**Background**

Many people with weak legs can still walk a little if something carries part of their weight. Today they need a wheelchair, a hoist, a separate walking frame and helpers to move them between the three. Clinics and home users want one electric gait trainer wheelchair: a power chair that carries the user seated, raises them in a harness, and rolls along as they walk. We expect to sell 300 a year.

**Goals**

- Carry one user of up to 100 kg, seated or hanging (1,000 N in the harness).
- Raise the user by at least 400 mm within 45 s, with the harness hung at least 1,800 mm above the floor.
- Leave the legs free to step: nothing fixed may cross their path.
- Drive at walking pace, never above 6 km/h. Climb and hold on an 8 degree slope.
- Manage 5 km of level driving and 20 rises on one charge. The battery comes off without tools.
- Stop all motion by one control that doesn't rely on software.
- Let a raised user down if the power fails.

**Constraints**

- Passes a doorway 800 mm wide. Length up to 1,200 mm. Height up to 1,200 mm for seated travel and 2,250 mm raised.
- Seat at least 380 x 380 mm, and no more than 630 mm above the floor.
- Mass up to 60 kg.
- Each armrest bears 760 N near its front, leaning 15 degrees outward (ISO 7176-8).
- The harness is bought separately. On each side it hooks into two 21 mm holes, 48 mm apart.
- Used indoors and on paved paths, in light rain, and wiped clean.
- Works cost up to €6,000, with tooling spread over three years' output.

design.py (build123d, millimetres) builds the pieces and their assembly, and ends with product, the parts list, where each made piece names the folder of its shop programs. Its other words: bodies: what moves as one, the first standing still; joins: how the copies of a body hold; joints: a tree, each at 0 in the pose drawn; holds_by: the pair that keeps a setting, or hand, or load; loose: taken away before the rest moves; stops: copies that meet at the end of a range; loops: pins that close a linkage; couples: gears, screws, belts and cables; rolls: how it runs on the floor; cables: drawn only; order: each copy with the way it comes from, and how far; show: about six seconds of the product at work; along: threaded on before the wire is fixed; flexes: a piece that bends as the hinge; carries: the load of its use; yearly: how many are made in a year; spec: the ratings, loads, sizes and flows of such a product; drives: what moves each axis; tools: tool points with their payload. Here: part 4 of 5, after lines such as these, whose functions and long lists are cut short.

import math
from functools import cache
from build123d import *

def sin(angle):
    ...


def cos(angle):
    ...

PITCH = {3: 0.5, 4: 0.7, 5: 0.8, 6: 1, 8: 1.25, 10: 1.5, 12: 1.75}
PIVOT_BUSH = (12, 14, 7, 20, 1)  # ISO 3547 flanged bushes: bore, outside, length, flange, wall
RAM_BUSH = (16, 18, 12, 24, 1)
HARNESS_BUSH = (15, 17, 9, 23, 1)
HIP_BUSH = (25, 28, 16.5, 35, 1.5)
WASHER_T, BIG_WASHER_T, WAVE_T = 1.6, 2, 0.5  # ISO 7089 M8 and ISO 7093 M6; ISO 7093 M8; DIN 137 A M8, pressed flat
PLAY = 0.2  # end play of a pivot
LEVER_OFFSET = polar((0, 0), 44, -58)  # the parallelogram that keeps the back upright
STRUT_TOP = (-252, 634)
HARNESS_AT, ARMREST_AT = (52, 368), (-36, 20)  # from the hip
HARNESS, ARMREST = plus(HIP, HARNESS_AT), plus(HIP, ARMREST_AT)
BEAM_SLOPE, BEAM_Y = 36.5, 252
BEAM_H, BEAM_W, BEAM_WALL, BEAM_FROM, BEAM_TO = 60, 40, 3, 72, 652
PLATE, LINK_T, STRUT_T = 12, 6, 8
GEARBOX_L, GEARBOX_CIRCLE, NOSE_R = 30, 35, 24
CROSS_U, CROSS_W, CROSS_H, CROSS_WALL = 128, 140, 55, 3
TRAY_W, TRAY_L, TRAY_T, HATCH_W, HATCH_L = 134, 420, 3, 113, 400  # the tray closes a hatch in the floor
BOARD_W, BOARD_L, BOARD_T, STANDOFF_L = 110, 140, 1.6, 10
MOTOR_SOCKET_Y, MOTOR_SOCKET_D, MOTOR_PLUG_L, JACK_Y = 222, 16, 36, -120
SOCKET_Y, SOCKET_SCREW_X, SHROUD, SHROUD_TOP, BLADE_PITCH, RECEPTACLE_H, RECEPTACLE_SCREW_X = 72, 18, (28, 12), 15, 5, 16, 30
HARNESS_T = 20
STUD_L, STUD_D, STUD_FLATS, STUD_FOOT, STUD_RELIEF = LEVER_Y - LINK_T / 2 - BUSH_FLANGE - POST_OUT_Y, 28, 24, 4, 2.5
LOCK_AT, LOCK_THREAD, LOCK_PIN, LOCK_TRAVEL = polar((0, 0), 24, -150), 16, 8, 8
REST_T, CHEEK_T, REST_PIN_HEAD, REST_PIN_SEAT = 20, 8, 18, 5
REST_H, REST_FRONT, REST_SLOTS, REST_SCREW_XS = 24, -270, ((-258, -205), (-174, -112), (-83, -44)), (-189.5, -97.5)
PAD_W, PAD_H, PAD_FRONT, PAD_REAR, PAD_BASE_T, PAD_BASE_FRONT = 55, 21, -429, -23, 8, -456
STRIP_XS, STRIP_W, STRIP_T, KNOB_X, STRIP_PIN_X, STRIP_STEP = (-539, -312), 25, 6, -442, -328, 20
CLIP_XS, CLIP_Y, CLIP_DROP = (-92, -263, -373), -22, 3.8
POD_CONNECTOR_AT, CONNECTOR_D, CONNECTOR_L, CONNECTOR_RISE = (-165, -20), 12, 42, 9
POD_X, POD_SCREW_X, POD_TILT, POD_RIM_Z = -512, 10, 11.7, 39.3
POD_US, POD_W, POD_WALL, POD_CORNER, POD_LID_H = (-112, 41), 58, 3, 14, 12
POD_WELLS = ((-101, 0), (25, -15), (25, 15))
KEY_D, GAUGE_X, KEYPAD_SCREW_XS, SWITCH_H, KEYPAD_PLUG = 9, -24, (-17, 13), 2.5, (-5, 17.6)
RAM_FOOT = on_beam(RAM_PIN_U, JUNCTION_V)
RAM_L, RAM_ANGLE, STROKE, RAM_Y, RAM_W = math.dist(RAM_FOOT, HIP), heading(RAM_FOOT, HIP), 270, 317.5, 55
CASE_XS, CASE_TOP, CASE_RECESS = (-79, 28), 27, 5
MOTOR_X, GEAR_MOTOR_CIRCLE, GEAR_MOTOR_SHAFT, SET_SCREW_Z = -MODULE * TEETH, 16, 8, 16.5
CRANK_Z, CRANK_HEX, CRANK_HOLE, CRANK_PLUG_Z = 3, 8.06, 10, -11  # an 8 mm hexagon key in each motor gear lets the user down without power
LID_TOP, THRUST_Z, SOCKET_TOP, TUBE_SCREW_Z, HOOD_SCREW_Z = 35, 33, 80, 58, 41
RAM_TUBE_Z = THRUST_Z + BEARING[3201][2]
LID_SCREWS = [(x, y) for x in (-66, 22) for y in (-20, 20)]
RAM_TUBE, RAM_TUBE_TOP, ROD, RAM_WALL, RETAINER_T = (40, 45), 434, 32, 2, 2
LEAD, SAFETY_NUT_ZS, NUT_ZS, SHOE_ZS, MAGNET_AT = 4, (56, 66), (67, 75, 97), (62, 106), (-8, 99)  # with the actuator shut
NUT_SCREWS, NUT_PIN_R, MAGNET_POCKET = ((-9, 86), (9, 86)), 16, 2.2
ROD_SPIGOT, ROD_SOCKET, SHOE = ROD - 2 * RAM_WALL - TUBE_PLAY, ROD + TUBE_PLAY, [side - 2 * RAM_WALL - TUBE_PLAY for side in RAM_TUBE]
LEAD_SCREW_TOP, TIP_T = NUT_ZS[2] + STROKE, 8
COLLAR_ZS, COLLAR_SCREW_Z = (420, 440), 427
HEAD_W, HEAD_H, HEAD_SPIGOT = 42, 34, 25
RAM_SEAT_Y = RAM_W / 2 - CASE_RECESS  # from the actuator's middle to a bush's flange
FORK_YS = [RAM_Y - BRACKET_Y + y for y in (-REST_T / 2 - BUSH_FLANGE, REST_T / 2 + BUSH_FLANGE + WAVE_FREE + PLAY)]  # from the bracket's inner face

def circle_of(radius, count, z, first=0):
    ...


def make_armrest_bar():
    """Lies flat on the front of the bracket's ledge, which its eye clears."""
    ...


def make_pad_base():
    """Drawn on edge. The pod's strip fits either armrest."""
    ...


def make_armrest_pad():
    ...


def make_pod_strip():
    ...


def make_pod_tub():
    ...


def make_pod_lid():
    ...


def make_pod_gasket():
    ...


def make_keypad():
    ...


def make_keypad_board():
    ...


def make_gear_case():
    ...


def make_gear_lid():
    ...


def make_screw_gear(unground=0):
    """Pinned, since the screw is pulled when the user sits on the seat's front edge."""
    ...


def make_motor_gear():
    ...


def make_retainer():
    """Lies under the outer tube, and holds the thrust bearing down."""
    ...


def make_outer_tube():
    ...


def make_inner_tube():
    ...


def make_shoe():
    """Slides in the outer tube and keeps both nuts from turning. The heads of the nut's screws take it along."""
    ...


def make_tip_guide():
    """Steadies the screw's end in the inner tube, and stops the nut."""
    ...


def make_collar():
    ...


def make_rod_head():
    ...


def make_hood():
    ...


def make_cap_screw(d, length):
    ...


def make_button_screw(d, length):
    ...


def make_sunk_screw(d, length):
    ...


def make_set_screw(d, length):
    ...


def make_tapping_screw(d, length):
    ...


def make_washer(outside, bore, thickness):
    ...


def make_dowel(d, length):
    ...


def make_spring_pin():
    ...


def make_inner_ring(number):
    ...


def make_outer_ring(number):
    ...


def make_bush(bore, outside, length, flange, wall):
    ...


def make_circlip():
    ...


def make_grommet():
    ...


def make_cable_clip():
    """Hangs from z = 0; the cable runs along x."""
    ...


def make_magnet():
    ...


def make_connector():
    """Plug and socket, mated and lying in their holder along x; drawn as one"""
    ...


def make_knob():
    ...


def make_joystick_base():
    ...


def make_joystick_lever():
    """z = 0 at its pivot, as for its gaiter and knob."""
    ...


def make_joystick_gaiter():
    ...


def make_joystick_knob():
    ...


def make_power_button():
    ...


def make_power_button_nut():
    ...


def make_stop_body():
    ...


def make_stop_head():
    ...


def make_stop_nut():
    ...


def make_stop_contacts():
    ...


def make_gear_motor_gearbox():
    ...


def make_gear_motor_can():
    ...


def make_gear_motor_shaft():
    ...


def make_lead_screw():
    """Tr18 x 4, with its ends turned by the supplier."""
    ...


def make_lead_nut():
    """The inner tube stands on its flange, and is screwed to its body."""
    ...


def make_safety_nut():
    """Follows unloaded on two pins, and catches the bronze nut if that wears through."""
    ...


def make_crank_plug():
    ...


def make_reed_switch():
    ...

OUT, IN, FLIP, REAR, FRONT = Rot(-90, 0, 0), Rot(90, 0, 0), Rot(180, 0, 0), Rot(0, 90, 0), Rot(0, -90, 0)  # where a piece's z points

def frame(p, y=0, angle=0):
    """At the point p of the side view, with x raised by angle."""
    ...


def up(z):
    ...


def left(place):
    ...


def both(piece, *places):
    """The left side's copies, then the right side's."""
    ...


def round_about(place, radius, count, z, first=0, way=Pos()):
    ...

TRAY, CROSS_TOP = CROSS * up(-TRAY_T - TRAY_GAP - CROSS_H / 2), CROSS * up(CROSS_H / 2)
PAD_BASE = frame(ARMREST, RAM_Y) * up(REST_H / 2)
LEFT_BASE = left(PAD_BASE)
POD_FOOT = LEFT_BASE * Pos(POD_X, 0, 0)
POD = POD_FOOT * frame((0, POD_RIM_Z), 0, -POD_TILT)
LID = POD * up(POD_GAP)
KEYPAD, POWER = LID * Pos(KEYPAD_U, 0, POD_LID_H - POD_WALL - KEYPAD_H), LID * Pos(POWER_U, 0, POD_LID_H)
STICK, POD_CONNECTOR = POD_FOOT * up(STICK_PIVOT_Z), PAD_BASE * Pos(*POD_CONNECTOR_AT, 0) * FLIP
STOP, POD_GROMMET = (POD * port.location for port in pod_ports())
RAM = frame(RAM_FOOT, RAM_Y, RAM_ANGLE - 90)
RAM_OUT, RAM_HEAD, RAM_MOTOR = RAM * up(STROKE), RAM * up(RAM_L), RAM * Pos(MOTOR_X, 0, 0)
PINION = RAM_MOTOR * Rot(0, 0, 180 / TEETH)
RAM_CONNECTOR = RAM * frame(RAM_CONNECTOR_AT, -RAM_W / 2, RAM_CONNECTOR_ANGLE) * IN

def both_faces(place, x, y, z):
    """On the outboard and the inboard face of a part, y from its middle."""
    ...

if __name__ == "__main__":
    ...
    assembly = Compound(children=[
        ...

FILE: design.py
        *both(make_armrest_bar(), frame(ARMREST, RAM_Y)),  # Armrest bar
        *both(make_pad_base(), PAD_BASE * up(PAD_BASE_T / 2) * OUT),  # Pad base
        *both(make_button_screw(5, 30), *[frame(ARMREST, RAM_Y) * Pos(x, 0, -REST_H / 2) * FLIP for x in REST_SCREW_XS]),  # Pad base screw
        *both(make_armrest_pad(), PAD_BASE * up(PAD_BASE_T)),  # Armrest pad
        *[left(PAD_BASE * Pos(x, CLIP_Y, 0)) * make_cable_clip() for x in CLIP_XS],  # Cable clip
        left(POD_CONNECTOR) * make_connector(),  # Pod connector-1
        LEFT_BASE * up(-STRIP_T) * make_pod_strip(),  # Pod strip-1
        LEFT_BASE * Pos(STRIP_PIN_X, 0, -STRIP_T) * make_dowel(6, 10),  # Strip pin-1
        LEFT_BASE * Pos(KNOB_X, 0, PAD_BASE_T) * make_knob(),  # Pod knob-1
        POD * make_pod_tub(),  # Pod tub-1
        POD * make_pod_gasket(),  # Pod gasket-1
        LID * make_pod_lid(),  # Pod lid-1
        POWER * make_power_button(),  # Power button-1
        POWER * make_power_button_nut(),  # Power button nut-1
        *[POD_FOOT * Pos(k * POD_SCREW_X, 0, -STRIP_T) * FLIP * make_button_screw(5, 16) for k in (-1, 1)],  # Pod screw
        *[POD * Pos(u, y, -2.5) * FLIP * make_tapping_screw(2.9, 9.5) for u, y in POD_WELLS],  # Pod lid screw
        POD_FOOT * make_joystick_base(),  # Joystick base-1
        STICK * make_joystick_lever(),  # Joystick lever-1
        STICK * make_joystick_gaiter(),  # Joystick gaiter-1
        STICK * make_joystick_knob(),  # Joystick knob-1
        KEYPAD * make_keypad(),  # Keypad-1
        KEYPAD * up(-BOARD_T) * make_keypad_board(),  # Keypad board-1
        *[KEYPAD * Pos(x, 0, -BOARD_T) * FLIP * make_tapping_screw(2.9, 6.5) for x in KEYPAD_SCREW_XS],  # Keypad screw
        STOP * make_stop_body(),  # Stop button body-1
        STOP * make_stop_head(),  # Stop button head-1
        STOP * make_stop_nut(),  # Stop button nut-1
        STOP * make_stop_contacts(),  # Stop button contacts-1
        POD_GROMMET * make_grommet(),  # Pod grommet-1

        *both(make_gear_case(), RAM),  # Gear case
        *both(make_crank_plug(), RAM_MOTOR * up(CRANK_PLUG_Z)),  # Crank plug
        *both(make_bush(*RAM_BUSH), *both_faces(RAM, 0, RAM_SEAT_Y, 0)),  # Actuator bush
        *both(make_circlip(), RAM * Pos(0, RAM_SEAT_Y + RAM_BUSH[4] + PLAY, 0) * OUT),  # Actuator circlip
        *both(make_gear_lid(), RAM),  # Gear lid
        *both(make_cap_screw(4, 16), *[RAM * Pos(x, y, LID_TOP) for x, y in LID_SCREWS]),  # Gear lid screw
        *both(make_connector(), RAM_CONNECTOR),  # Actuator connector
        *both(make_gear_motor_gearbox(), RAM_MOTOR * up(LID_TOP) * FLIP),  # Lift motor gearbox
        *both(make_gear_motor_can(), RAM_MOTOR * up(LID_TOP) * FLIP),  # Lift motor with encoder
        *both(make_gear_motor_shaft(), PINION * up(LID_TOP) * FLIP),  # Lift motor shaft
        *both(make_sunk_screw(4, 14), *round_about(RAM_MOTOR, GEAR_MOTOR_CIRCLE, 4, CASE_TOP, 45, FLIP)),  # Lift motor screw
        *both(make_motor_gear(), PINION),  # Motor gear
        *both(make_screw_gear(), RAM),  # Screw gear

        *both(make_set_screw(4, 5), PINION * Pos(8, 0, SET_SCREW_Z) * REAR),  # Gear set screw, thread lock
        *both(make_spring_pin(), RAM * Pos(9, 0, SET_SCREW_Z) * REAR),  # Gear pin
        *both(make_outer_ring(3201), RAM * up(THRUST_Z)),  # Thrust bearing outer ring
        *both(make_inner_ring(3201), RAM * up(THRUST_Z)),  # Thrust bearing inner ring
        *both(make_retainer(), RAM * up(RAM_TUBE_Z)),  # Bearing retainer
        *both(make_lead_screw(), RAM),  # Lead screw
        *both(make_lead_nut(), RAM_OUT),  # Lead nut
        *both(make_safety_nut(), RAM_OUT),  # Safety nut
        *both(make_tip_guide(), RAM * up(LEAD_SCREW_TOP)),  # Tip guide
        *both(make_washer(18, 6.4, WASHER_T), RAM * up(LEAD_SCREW_TOP + TIP_T)),  # Tip washer
        *both(make_cap_screw(6, 20), RAM * up(LEAD_SCREW_TOP + TIP_T + WASHER_T)),  # Tip screw, thread lock
        *both(make_shoe(), RAM_OUT),  # Nut shoe
        *both(make_button_screw(4, 8), *[place for x, z in NUT_SCREWS for place in both_faces(RAM_OUT, x, ROD / 2, z)]),  # Nut screw, thread lock
        *both(make_magnet(), RAM_OUT * Pos(MAGNET_AT[0], MAGNET_POCKET - SHOE[1] / 2, MAGNET_AT[1]) * IN),  # Shoe magnet
        *both(make_reed_switch(), *[place * Pos(MAGNET_AT[0], -RAM_TUBE[1] / 2, MAGNET_AT[1]) * IN for place in (RAM, RAM_OUT)]),  # Limit switch
        *both(make_inner_tube(), RAM_OUT),  # Inner tube
        *both(make_outer_tube(), RAM),  # Outer tube
        *both(make_button_screw(4, 8), *both_faces(RAM, 0, RAM_W / 2, TUBE_SCREW_Z)),  # Outer tube screw
        *both(make_hood(), RAM),  # Motor hood
        *both(make_button_screw(4, 8), RAM * Pos(CASE_XS[0], 0, HOOD_SCREW_Z) * FRONT),  # Hood screw
        *both(make_collar(), RAM),  # Guide collar
        *both(make_tapping_screw(2.9, 6.5), *both_faces(RAM, 0, RAM_TUBE[1] / 2 + 2.5, COLLAR_SCREW_Z)),  # Collar screw
        *both(make_rod_head(), RAM_HEAD),  # Rod head
        *both(make_dowel(5, ROD), RAM_HEAD * Pos(-ROD / 2, 0, -(HEAD_H + HEAD_SPIGOT) / 2) * REAR),  # Rod pin
        *both(make_bush(*RAM_BUSH), *both_faces(RAM_HEAD, 0, ROD / 2, 0)),  # Rod bush
    ])

# ---------------------------------------------------------------- the product
AL, HARD_AL, FREE_STEEL = "aluminium 6061-T6", "aluminium 7075-T6", "free-cutting steel 11SMnPb30"
SILVER, GREY, BLACK, BLUE = "#d4d6d9 anodised aluminium", "#4c535c paint", "#1d1d1f paint", "#17457a paint"
PLASTIC, RUBBER, ZINC = "#1d1d1f plastic", "black rubber", "zinc steel"


def thread(d, start, end, male=False, pitch=None):
    return {"male": male, "d": d, "pitch": pitch or PITCH[d], "from": list(start), "to": list(end)}


def made(folder, material, finish, **more):
    return {"folder": folder, "material": material, "finish": finish, **more}


def bought(name, **more):
    return {"bought": name, **more}


def unit(name, material, finish, grams, **more):
    return bought(name, material=material, finish=finish, grams=grams, **more)


def bush(sizes, grams):
    return unit("flanged composite bush {} x {} x {}, flange {}".format(*sizes), "mild steel strip with sintered bronze and PTFE lining", "tin-plated steel", grams)


def key(width, length, grams):
    return unit(f"parallel key DIN6885 A {width} x {width} x {length}, steel C45", "steel C45", "bright steel", grams)


REDUCER = "two-stage planetary reducer 80 mm, 35:1, 20 N m, 45 N m peak"
WHEEL_MOTOR = "frameless brushless motor 60 x 10, bore 33, 24 V, 200 W, 0.5 N m, 4000 rpm, Hall sensors"
WHEEL_BRAKE = "spring-applied brake 1 N m, 24 V, bore 8, 56 x 29, with seal, release lever and switch"
LIFT_MOTOR = "planetary gear motor 42 mm, 24 V, 110 rpm, 2.7 N m, encoder"
LEAD_SCREW = "self-locking lead screw Tr18 x 4 with square bronze flange nut and safety nut"
THRUST_BEARING = "double-row angular contact ball bearing 3201-2RS, 12 x 32 x 15.9"
STOP_BUTTON = "mushroom stop switch for a 16 mm hole in a 3 mm wall, twist release, 2 NC, 24 V 3 A"
POWER_BUTTON = "sealed panel push button 12 mm, latching, flush, 24 V 2 A"
PLUNGER = "index plunger M16x1.5, thread 20 long, pin 8, travel 8, sprung"
JOYSTICK = "Hall joystick 5 V, two axes with two outputs each, 15 degrees, spring centred"
MOTOR_SOCKET_UNIT = "sealed keyed panel socket M16x1, 3 poles 30 A and 9 signal poles"
CONNECTOR = unit("sealed keyed in-line connector 12 mm, 8 poles 4 A, in a self-adhesive holder", "PA6 and brass", PLASTIC, 9)
BRACKET_THREAD = [(ARMREST_AT[0], y, ARMREST_AT[1]) for y in (0, FORK_YS[0] - REST_PIN_SEAT)]
BLACK_STEEL = {"finish": "blackened steel"}

PIECES = {
    "Beam": made("beam", AL, SILVER),
    "Front leg": made("leg", HARD_AL, SILVER),
    "Knee upright": made("upright", HARD_AL, SILVER),
    "Seat strut": made("strut", HARD_AL, SILVER, threads=[thread(12, *[(RAM_FOOT[0] - STRUT_TOP[0], k * STRUT_T / 2, RAM_FOOT[1] - STRUT_TOP[1]) for k in (1, -1)])]),
    "Actuator pin": made("actuator_pin", "alloy steel 42CrMo4", "blackened steel", threads=[thread(12, (0, 0, -BEAM_W - STRUT_T), (0, 0, -BEAM_W - 1), True)]),
    "Riser": made("riser", AL, SILVER),
    "Rear bar": made("rear_bar", AL, BLACK),
    "Left mudguard": made("left_mudguard", "aluminium 5052-H32", BLACK),
    "Right mudguard": made("right_mudguard", "aluminium 5052-H32", BLACK),
    "Caster housing": made("caster_housing", AL, SILVER),
    "Stem outer spacer": made("stem_outer_spacer", FREE_STEEL, ZINC),
    "Stem inner spacer": made("stem_inner_spacer", FREE_STEEL, ZINC),
    "Stem ring": made("stem_ring", FREE_STEEL, ZINC),
    "Stem shield": made("stem_shield", FREE_STEEL, ZINC),
    "Caster fork": made("fork", AL, SILVER),
    "Caster rim": made("caster_rim", "PA6-GF30", "#d4d6d9 plastic"),
    "Caster tyre": made("caster_tyre", "rubber NR", RUBBER),
    "Caster spacer": made("caster_spacer", FREE_STEEL, ZINC),
    "Axle ring": made("axle_ring", FREE_STEEL, ZINC),
    "Footrest knuckle": made("knuckle", AL, SILVER),
    "Footplate": made("footplate", "PA6-GF30", PLASTIC),
    "Drive plate": made("drive_plate", AL, BLACK),
    "Bearing nose": made("bearing_nose", AL, BLACK),
    "Shaft outer spacer": made("shaft_outer_spacer", FREE_STEEL, ZINC),
    "Shaft inner spacer": made("shaft_inner_spacer", FREE_STEEL, ZINC),
    "Seal sleeve": made("seal_sleeve", "stainless steel 420", "stainless steel"),
    "Wheel shaft": made("wheel_shaft", "alloy steel 42CrMo4", "blackened steel"),
    "Motor housing": made("motor_housing", AL, BLACK),
    "Rotor shaft": made("rotor_shaft", "steel C45", "blackened steel"),
    "End shield": made("end_shield", "steel C45", ZINC),
    "Brake cover": made("brake_cover", "PA6-GF30", PLASTIC),
    "Wheel rim": made("wheel_rim", AL, SILVER),
    "Wheel tyre": made("wheel_tyre", "rubber NR", RUBBER),
    "Hub cap": made("hub_cap", AL, SILVER),
    "Cross beam": made("cross_beam", AL, BLUE),
    "End plug": made("end_plug", AL, BLUE),
    "Tray": made("tray", "aluminium 5052-H32", BLUE),
    "Tray gasket": made("tray_gasket", "foam", "#1d1d1f foam"),
    "Control board": made("control_board", "FR4", "green"),
    "Battery base": made("battery_base", "aluminium 5052-H32", BLACK),
    "Battery cover": made("battery_cover", "PC-ABS V0", PLASTIC),
    "Arm spine": made("spine", HARD_AL, GREY),
    "Arm tube": made("arm_tube", AL, "#5d6570 paint"),
    "Lower cap": made("lower_cap", "ASA", PLASTIC),
    "Upper cap": made("upper_cap", "ASA", PLASTIC),
    "Arm hub": made("arm_hub", HARD_AL, GREY),
    "Parallel lever": made("lever", "structural steel S355", ZINC),
    "Lever stud": made("lever_stud", "alloy steel 42CrMo4", "blackened steel", threads=[thread(10, (0, 0, -PLATE), (0, 0, -STUD_RELIEF), True)]),
    "Short pin": made("short_pin", "alloy steel 42CrMo4", "blackened steel"),
    "Long pin": made("long_pin", "alloy steel 42CrMo4", "blackened steel"),
    "Harness pin": made("harness_pin", "alloy steel 42CrMo4", "blackened steel"),
    "Armrest pin, thread lock": made("armrest_pin", "alloy steel 42CrMo4", "blackened steel", threads=[thread(10, (0, 0, 0.5 - FORK_YS[0]), (0, 0, -REST_PIN_SEAT - STUD_RELIEF), True)]),
    "Short sleeve": made("short_sleeve", "steel C45", ZINC),
    "Long sleeve": made("long_sleeve", "steel C45", ZINC),
    "Back post": made("back_post", HARD_AL, SILVER, threads=[thread(10, *[(LEVER_OFFSET[0], k * PLATE / 2, LEVER_OFFSET[1]) for k in (1, -1)])]),
    "Top bar": made("top_bar", AL, SILVER),
    "Hip bar": made("hip_bar", AL, BLACK),
    "Hip shaft": made("hip_shaft", "alloy steel 42CrMo4", "blackened steel"),
    "Harness buffer": made("buffer", "rubber EPDM", RUBBER),
    "Back board": made("back_board", "plywood", "plywood"),
    "Back foam": made("back_foam", "foam", "grey foam"),
    "Back cover": made("back_cover", "fabric", "#1d1d1f fabric"),
    "Harness arm": made("harness_arm", HARD_AL, "#33363b paint"),
    "Seat rail": made("seat_rail", HARD_AL, SILVER),
    "Seat bar": made("seat_bar", AL, SILVER),
    "Seat board": made("seat_board", "plywood", "plywood"),
    "Seat foam": made("seat_foam", "foam", "grey foam"),
    "Seat cover": made("seat_cover", "fabric", "#1d1d1f fabric"),
    "Seat spacer": made("seat_spacer", "acetal (POM)", PLASTIC),
    "Seat link": made("seat_link", HARD_AL, SILVER),
    "Left armrest bracket": made("left_armrest_bracket", HARD_AL, SILVER, threads=[thread(10, *[(x, -y, z) for x, y, z in BRACKET_THREAD])]),
    "Right armrest bracket": made("right_armrest_bracket", HARD_AL, SILVER, threads=[thread(10, *BRACKET_THREAD)]),
    "Armrest bar": made("armrest_bar", HARD_AL, SILVER),
    "Pad base": made("pad_base", HARD_AL, BLACK),
    "Armrest pad": made("armrest_pad", "foam", "#1d1d1f foam"),
    "Pod strip": made("pod_strip", HARD_AL, SILVER),
    "Pod tub": made("pod_tub", "PC-ABS", PLASTIC),
    "Pod lid": made("pod_lid", "PC-ABS", PLASTIC),
    "Pod gasket": made("pod_gasket", "foam", "#1d1d1f foam"),
    "Keypad": made("keypad", "silicone", "dark grey rubber"),
    "Keypad board": made("keypad_board", "FR4", "green"),
    "Gear case": made("gear_case", AL, BLACK),
    "Gear lid": made("gear_lid", AL, BLACK),
    "Motor gear": made("motor_gear", "steel C45", "blackened steel"),
    "Screw gear": made("screw_gear", "steel C45", "blackened steel"),
    "Bearing retainer": made("retainer", "mild steel S235", ZINC),
    "Tip guide": made("tip_guide", "acetal (POM)", "white plastic"),
    "Nut shoe": made("shoe", "acetal (POM)", "white plastic"),
    "Inner tube": made("inner_tube", AL, "#4c535c anodised aluminium"),
    "Outer tube": made("outer_tube", AL, GREY),
    "Motor hood": made("hood", "ASA", PLASTIC),
    "Guide collar": made("collar", "acetal (POM)", PLASTIC),
    "Rod head": made("rod_head", AL, BLACK),

    **{name: bought(size) for size, names in {
        "ISO4762 M3x35": ["Brake screw"],
        "ISO4762 M4x8": ["Brake cover screw"],
        "ISO4762 M4x16": ["End shield screw", "Gear lid screw"],
        "ISO4762 M4x20": ["Reducer screw"],
        "ISO4762 M5x16": ["Nose screw", "Motor screw"],
        "ISO4762 M6x20": ["Tip screw, thread lock"],
        "ISO4762 M8x60": ["Caster housing bolt"],
        "ISO4762 M8x80": ["Riser bolt"],
        "ISO4762 M10x60": ["Rear bar bolt"],
        "ISO4762 M12x80": ["Stem bolt"],
        "ISO7380 M3x6": ["Board screw", "Socket screw", "Module screw, thread lock", "Board fuse screw, thread lock"],
        "ISO7380 M3x8": ["Tray screw"],
        "ISO7380 M4x8": ["Nut screw, thread lock"],
        "ISO7380 M5x10": ["Arm tube screw, thread lock"],
        "ISO7380 M5x16": ["Pod screw"],
        "ISO7380 M5x30": ["Pad base screw"],
        "ISO7380 M6x12": ["Pivot screw, thread lock"],
        "ISO7380 M6x20": ["Hub screw", "Seat bar screw"],
        "ISO7380 M8x16": ["Harness screw, thread lock"],
        "ISO7380 M8x20": ["Short pivot screw, thread lock"],
        "ISO7380 M8x30": ["Long pivot screw, thread lock", "Seat pin bolt"],
        "ISO7380 M8x50": ["Junction screw"],
        "ISO7380 M8x70": ["Caster axle", "Cross beam bolt"],
        "ISO7380 M10x30": ["Top bar screw"],
        "ISO10642 M3x6": ["Battery screw"],
        "ISO10642 M3x8": ["Receptacle screw"],
        "ISO10642 M4x14": ["Lift motor screw"],
        "ISO10642 M6x20": ["Knuckle screw"],
        "ISO4026 M4x5": ["Gear set screw, thread lock"],
        "ISO7040 M8": ["Caster axle nut", "Seat pin nut"],
        "ISO7040 M10": ["Wheel nut"],
        "ISO7040 M12": ["Stem nut"],
        "ISO7089 M8": ["Junction washer", "Axle washer"],
        "DIN137 M8": ["Footrest wave washer"],
        "CLINCH M4": ["Battery nut"],
        "TAPPING 2.9x6.5": ["Keypad screw"],
        "TAPPING 2.9x9.5": ["Pod lid screw"],
        "TAPPING 3.9x9.5": ["Strap screw"],
        "WOOD 4x25": ["Seat screw"],
        "ISO2338 5x32": ["Rod pin"],
        "ISO2338 6x10": ["Strip pin"],
        "ISO2338 8x40": ["Tail pin"],
        "ISO2338 8x100": ["Footrest pin"],
        "BEARING 608": ["Caster bearing outer ring", "Caster bearing inner ring", "Motor bearing outer ring", "Motor bearing inner ring"],
        "BEARING 6001": ["Stem bearing outer ring", "Stem bearing inner ring"],
        "BEARING 6003": ["Wheel bearing outer ring", "Wheel bearing inner ring"],
        "STANDOFF M3x10": ["Standoff"],
        "INSERT M3x4": ["Battery insert"],
        "MAGNET 6x2": ["Shoe magnet"],
        "JACK 5.5x2.1": ["Charging socket"],
    }.items() for name in names},
    "Hip screw, thread lock": bought("ISO4762 M8x140", **BLACK_STEEL),
    "Hood screw": bought("ISO7380 M4x8", **BLACK_STEEL),
    "Outer tube screw": bought("ISO7380 M4x8", **BLACK_STEEL),
    "Mudguard screw": bought("TAPPING 4.8x9.5", **BLACK_STEEL),
    "Cap screw": bought("TAPPING 2.9x6.5", **BLACK_STEEL),
    "Collar screw": bought("TAPPING 2.9x6.5", **BLACK_STEEL),
    "Wheel washer": unit("thick washer DIN7349 M10, 25 x 4, zinc steel", "mild steel", ZINC, 12.7),
    "Hip washer": unit("large or penny washer ISO7093 M8, 24 x 2, blackened steel", "mild steel", "blackened steel", 6.2),
    "Harness washer": unit("large or penny washer ISO7093 M8, 24 x 2, zinc steel", "mild steel", ZINC, 6.2),
    "Pivot wave washer": unit("wave spring washer DIN137 B 13 x 24 x 1.2, for M12", "spring steel", "bright steel", 3.01),
    "Thrust bearing outer ring": unit(THRUST_BEARING, "bearing steel 100Cr6", "steel", 42),
    "Thrust bearing inner ring": unit(THRUST_BEARING, "bearing steel 100Cr6", "steel", 16),
    **dict.fromkeys(("Tip washer", "Pivot washer"), unit("large or penny washer ISO7093 M6, 18 x 1.6, zinc steel", "mild steel", ZINC, 2.8)),
    "Gear pin": unit("slotted spring pin ISO 8752 4 x 18, heavy duty, 11.24 kN", "spring steel", "oiled spring steel", 1.053),
    "Riser cable bush": unit("flanged plain bush 12 x 14 x 15, flange 20, plastic", "filled pa6 with solid lubricant", "dark grey plastic", 1.12),
    "Beam cable bush": unit("snap-in cable bush, 8 mm hole, bore 6, 3 mm panel", "PA6", PLASTIC, 0.25, flexible=True),
    "Cable clip": unit("self-adhesive clip for a 5 mm cable", "PA6", PLASTIC, 0.5),
    **{name: bush(PIVOT_BUSH, 3.35) for name in ("Knee bush", "Lever bush", "Link bush", "Seat bush", "Armrest bush")},
    **dict.fromkeys(("Actuator bush", "Rod bush"), bush(RAM_BUSH, 6.29)),
    "Harness bush": bush(HARNESS_BUSH, 4.81),
    "Hip bush": bush(HIP_BUSH, 19.35),
    "Rotor key": key(2, 8, 0.24),
    "Actuator circlip": unit("retaining ring for a 16 mm shaft, 1 thick", "spring steel", "blackened spring steel", 0.76),
    "Shaft seal": unit("rotary shaft seal 22 x 35 x 7, type A, nbr", "rubber", RUBBER, 9),
    "Motor socket": unit(MOTOR_SOCKET_UNIT, "PA6 and brass", PLASTIC, 11, threads=[thread(MOTOR_SOCKET_D, (0, 0, -11), (0, 0, 0), True, 1), thread(MOTOR_SOCKET_D, (0, 0, 4), (0, 0, 11), True, 1)]),
    "Motor socket nut": unit(MOTOR_SOCKET_UNIT, "brass", "nickel", 2.8, threads=[thread(MOTOR_SOCKET_D, (0, 0, -CROSS_WALL - 3), (0, 0, -CROSS_WALL), False, 1)]),
    "Motor plug": unit("sealed keyed cable plug M16x1, 3 poles 30 A and 9 signal poles", "PA6 and brass", PLASTIC, 16, threads=[thread(MOTOR_SOCKET_D, (0, 0, 4), (0, 0, 12), False, 1)]),
    "Actuator connector": CONNECTOR,
    "Pod connector": CONNECTOR,
    "Charging socket cap": unit("sealing cap for a 5.5 mm DC socket", "rubber", RUBBER, 0.6),
    "Crank plug": unit("pull plug for a 10 mm hole", "rubber", RUBBER, 0.9),
    "Head trim": unit("self-adhesive rubber edge strip 12 x 5, cut to length", "rubber", RUBBER, 7),
    "Pod grommet": unit("push-in grommet that grips and seals a 5 mm cable, 12 mm hole, 3 mm panel", "rubber", RUBBER, 1, flexible=True),
    "Battery thumb screw": unit("knurled thumb screw M4 x 16, with collar, head 16 x 9.5", "stainless steel 303", "stainless steel", 9, threads=[thread(4, (0, 0, 0), (0, 0, -16), True)]),
    "Pod knob": unit("fluted knob 24 mm with M6 x 15 stud", "PA6 and steel", PLASTIC, 14, threads=[thread(6, (0, 0, 0), (0, 0, -15), True)]),
    "Dust cap": unit("caster dust cap for a 28 mm bore", "LDPE", PLASTIC, 3),
    "Tail wheel": unit("anti-tip wheel 50 x 20, plain bore 8, polyurethane tyre on PA6", "PA6 and polyurethane", RUBBER, 42),
    "Reflector": unit("self-adhesive side reflector 65 x 26", "acrylic", "#c0201e plastic", 5),
    "Back strap": unit("polyester webbing strap 50 x 1.5 with hook-and-loop ends", "fabric", "#1d1d1f fabric", 28, flexible=True),
    "Reducer ring gear": unit(REDUCER, "steel", "steel", 480, threads=[thread(4, p, (*p[:2], p[2] - 10)) for p in circle_of(GEARBOX_CIRCLE, 4, GEARBOX_L / 2, 45)]),
    "Reducer carrier": unit(REDUCER, "steel", "steel", 240),
    "Reducer sun": unit(REDUCER, "steel", "steel", 10),
    "Motor stator": unit(WHEEL_MOTOR, "laminated silicon steel", "steel", 68),
    "Motor winding": unit(WHEEL_MOTOR, "copper, potted", "copper", 35),
    "Hall sensor board": unit(WHEEL_MOTOR, "glass-epoxy board", "green", 2.4),
    "Motor rotor": unit(WHEEL_MOTOR, "steel ring with neodymium magnets", "nickel", 54),
    "Brake coil": unit(WHEEL_BRAKE, "mild steel S235", ZINC, 254),
    "Brake armature": unit(WHEEL_BRAKE, "mild steel S235", "nitrided grey steel", 51),
    "Brake disc": unit(WHEEL_BRAKE, "steel hub, aluminium disc with linings", "black linings", 25),
    "Brake release lever": unit(WHEEL_BRAKE, "mild steel S235", ZINC, 45),
    "Brake seal": unit(WHEEL_BRAKE, "rubber", RUBBER, 3),
    "Motor driver": unit("brushless motor driver 24 V, 15 A, 35 A peak, Hall inputs", "aluminium and FR4", "black anodised aluminium", 170),
    "Contactor": unit("contactor, two poles, 24 V coil, 80 A DC", "PBT and copper", PLASTIC, 70),
    "Fuse": unit("resettable fuse 40 A, 32 V DC", "PBT and copper", PLASTIC, 35),
    "Board fuse": unit("blade fuse 7.5 A, 32 V DC, in its holder", "PBT and copper", PLASTIC, 10),
    "Battery socket": unit("shrouded four-blade battery socket 70 A, with panel seal", "PA6 and brass", PLASTIC, 12),
    "Battery receptacle": unit("touch-proof four-slot battery receptacle 70 A", "PA6 and brass", PLASTIC, 22,
                               threads=[thread(3, (k * RECEPTACLE_SCREW_X, 0, 0), (k * RECEPTACLE_SCREW_X, 0, 8)) for k in (-1, 1)]),
    "Battery pack": unit("lithium-ion battery 7S4P 18650, 25.2 V 10.4 Ah, high-drain cells, 40 A, 80 A peak, with protection board and thermistor", "cells in shrink wrap", "blue plastic", 1400),
    "Harness lock body": unit(PLUNGER, "zinc steel", ZINC, 35, threads=[thread(LOCK_THREAD, (0, 0, -1), (0, 0, -HARNESS_T), True, 1.5)]),
    "Harness lock pin": unit(PLUNGER, "steel pin with a PA6 knob", "black", 25),
    "Joystick base": unit(JOYSTICK, "PA6 and steel", PLASTIC, 45, threads=[thread(5, (k * POD_SCREW_X, 0, POD_WALL), (k * POD_SCREW_X, 0, POD_WALL + 10)) for k in (-1, 1)]),
    "Joystick lever": unit(JOYSTICK, "steel and PA6", PLASTIC, 18),
    "Joystick gaiter": unit("joystick gaiter 40 mm, for an 8 mm stem", "rubber", RUBBER, 2.5),
    "Joystick knob": unit("push-on joystick knob for an 8 mm stem", "PA6", PLASTIC, 6),
    "Power button": unit(POWER_BUTTON, "stainless steel 304", "blackened steel", 5.8, threads=[thread(12, (0, 0, -12), (0, 0, 0), True, 0.75)]),
    "Power button nut": unit(POWER_BUTTON, "stainless steel 304", "stainless steel", 1.1, threads=[thread(12, (0, 0, -POD_WALL - 3), (0, 0, -POD_WALL), False, 0.75)]),
    "Stop button body": unit(STOP_BUTTON, "pa6", "yellow plastic", 5, threads=[thread(16, (0, 0, -9.5), (0, 0, -0.5), True, 1)]),
    "Stop button head": unit(STOP_BUTTON, "pa6", "red plastic", 6),
    "Stop button nut": unit(STOP_BUTTON, "pa6", "grey plastic", 1.5, threads=[thread(16, (0, 0, -POD_WALL - 4), (0, 0, -POD_WALL), False, 1)]),
    "Stop button contacts": unit(STOP_BUTTON, "pa6", "grey plastic", 5),
    "Lift motor gearbox": unit(LIFT_MOTOR, "steel and zinc", "steel", 350, threads=[thread(4, p, (*p[:2], -8)) for p in circle_of(GEAR_MOTOR_CIRCLE, 4, 0, 45)]),
    "Lift motor with encoder": unit(LIFT_MOTOR, "zinc steel", "grey zinc steel", 352),
    "Lift motor shaft": unit(LIFT_MOTOR, "steel C45", "steel", 11.8),
    "Lead screw": unit(LEAD_SCREW, "steel C45", "steel", 510, threads=[thread(6, (0, 0, LEAD_SCREW_TOP), (0, 0, LEAD_SCREW_TOP - 16))]),
    "Lead nut": unit(LEAD_SCREW, "bronze", "bronze", 150,
                     threads=[thread(4, (x, k * ROD_SPIGOT / 2, z), (x, k * (ROD_SPIGOT / 2 - 7), z)) for x, z in NUT_SCREWS for k in (-1, 1)]),
    "Safety nut": unit(LEAD_SCREW, "bronze", "bronze", 65),
    "Limit switch": unit("reed limit switch 24 V 0.5 A, self-adhesive", "PA6 and glass", PLASTIC, 3),
}

SHORT_SCREW, LONG_SCREW, PIVOT_SCREW = "Short pivot screw, thread lock", "Long pivot screw, thread lock", "Pivot screw, thread lock"
NUT_SCREW, HARNESS_SCREW, REST_PIN = "Nut screw, thread lock", "Harness screw, thread lock", "Armrest pin, thread lock"
EACH_SIDE = {  # the pieces of which a side has more than one
    **dict.fromkeys(["Junction screw", "Riser bolt", "Mudguard screw", "Caster housing bolt", "Stem bearing outer ring", "Stem bearing inner ring",
                     "Caster bearing outer ring", "Caster bearing inner ring", "Axle ring", "Knuckle screw", "Wheel bearing outer ring", "Wheel bearing inner ring",
                     "Motor winding", "Rotor key", "Motor bearing outer ring", "Motor bearing inner ring", "Brake cover screw", "Cross beam bolt", "Battery thumb screw",
                     "Arm tube screw, thread lock", "Cap screw", "Hip bush", "Knee bush", "Lever bush", "Link bush", "Harness bush", "Armrest bush", "Pivot wave washer", "Pad base screw",
                     "Actuator bush", "Limit switch", "Outer tube screw", "Collar screw", "Rod bush", "Short sleeve", "Junction washer", "Axle washer", "Footrest wave washer",
                     "Beam cable bush", "Riser cable bush", "Battery nut"], 2),
    **dict.fromkeys(["Brake screw", "Hub screw", "Pivot washer", PIVOT_SCREW, "Strap screw", "Seat bar screw", "Seat screw"], 3),
    **dict.fromkeys(["Reducer screw", "End shield screw", "Module screw, thread lock", NUT_SCREW, "Gear lid screw", "Lift motor screw"], 4),
    **dict.fromkeys(["Nose screw", "Motor screw"], 6),
}


def numbered(name, count):
    return [f"{name}-{k + 1}" for k in range(count)]


def toward(angle):
    return [cos(angle), 0, sin(angle)]


def step(copies, way=None, travel=40, **more):
    return {"put": copies, **({"from": list(way), "travel": travel} if way else {}), **more}


def built(name, steps, way=None, travel=40, **more):
    """A group that is built aside and then put in."""
    return [{"group": name, "steps": steps}, step([f"@{name}"], way, travel, **more)]


def moves(*legs):
    return [[length * v for v in way] for way, length in legs]


UP, DOWN, AFT, AHEAD, ACROSS = [0, 0, 1], [0, 0, -1], [1, 0, 0], [-1, 0, 0], [0, 1, 0]
UP_BEAM, DOWN_BEAM, OVER_BEAM, UNDER_BEAM = (toward(a - BEAM_SLOPE) for a in (180, 0, 90, -90))
UP_RAM, DOWN_RAM, RAM_AFT, RAM_AHEAD = (toward(RAM_ANGLE + a) for a in (0, 180, -90, 90))


def route(d, *points, finish=RUBBER):
    """A cable through points (body, place)."""
    spots = [Vector(*p) for _, p in points]
    ways = [(b - a).normalized() for a, b in zip([spots[0], *spots], [*spots[1:], spots[-1]])]
    return {"d": d, "finish": finish, "through": [[body, p, list(way)] for (body, p), way in zip(points, ways)]}


def within(body, place, *points):
    return [(body, list((place * Pos(*p)).position)) for p in points]


def in_tray(*points):
    return within("frame", TRAY, *points)


def from_plug(x, y):
    """Rises out of a socket on the control board."""
    return in_tray((x, y, STANDOFF_L + BOARD_T + 4), (x, y, STANDOFF_L + BOARD_T + 13))


TERMINAL_Z, CONNECTOR_ENDS = TRAY_T + 18, [(k * CONNECTOR_L / 2, 0, CONNECTOR_RISE) for k in (-1, 1)]  # the first is that of the wheel drivers and the contactor's coil
POD_SPLIT = (-56, -6, -13)  # here the two buttons' leads leave the pod's cable
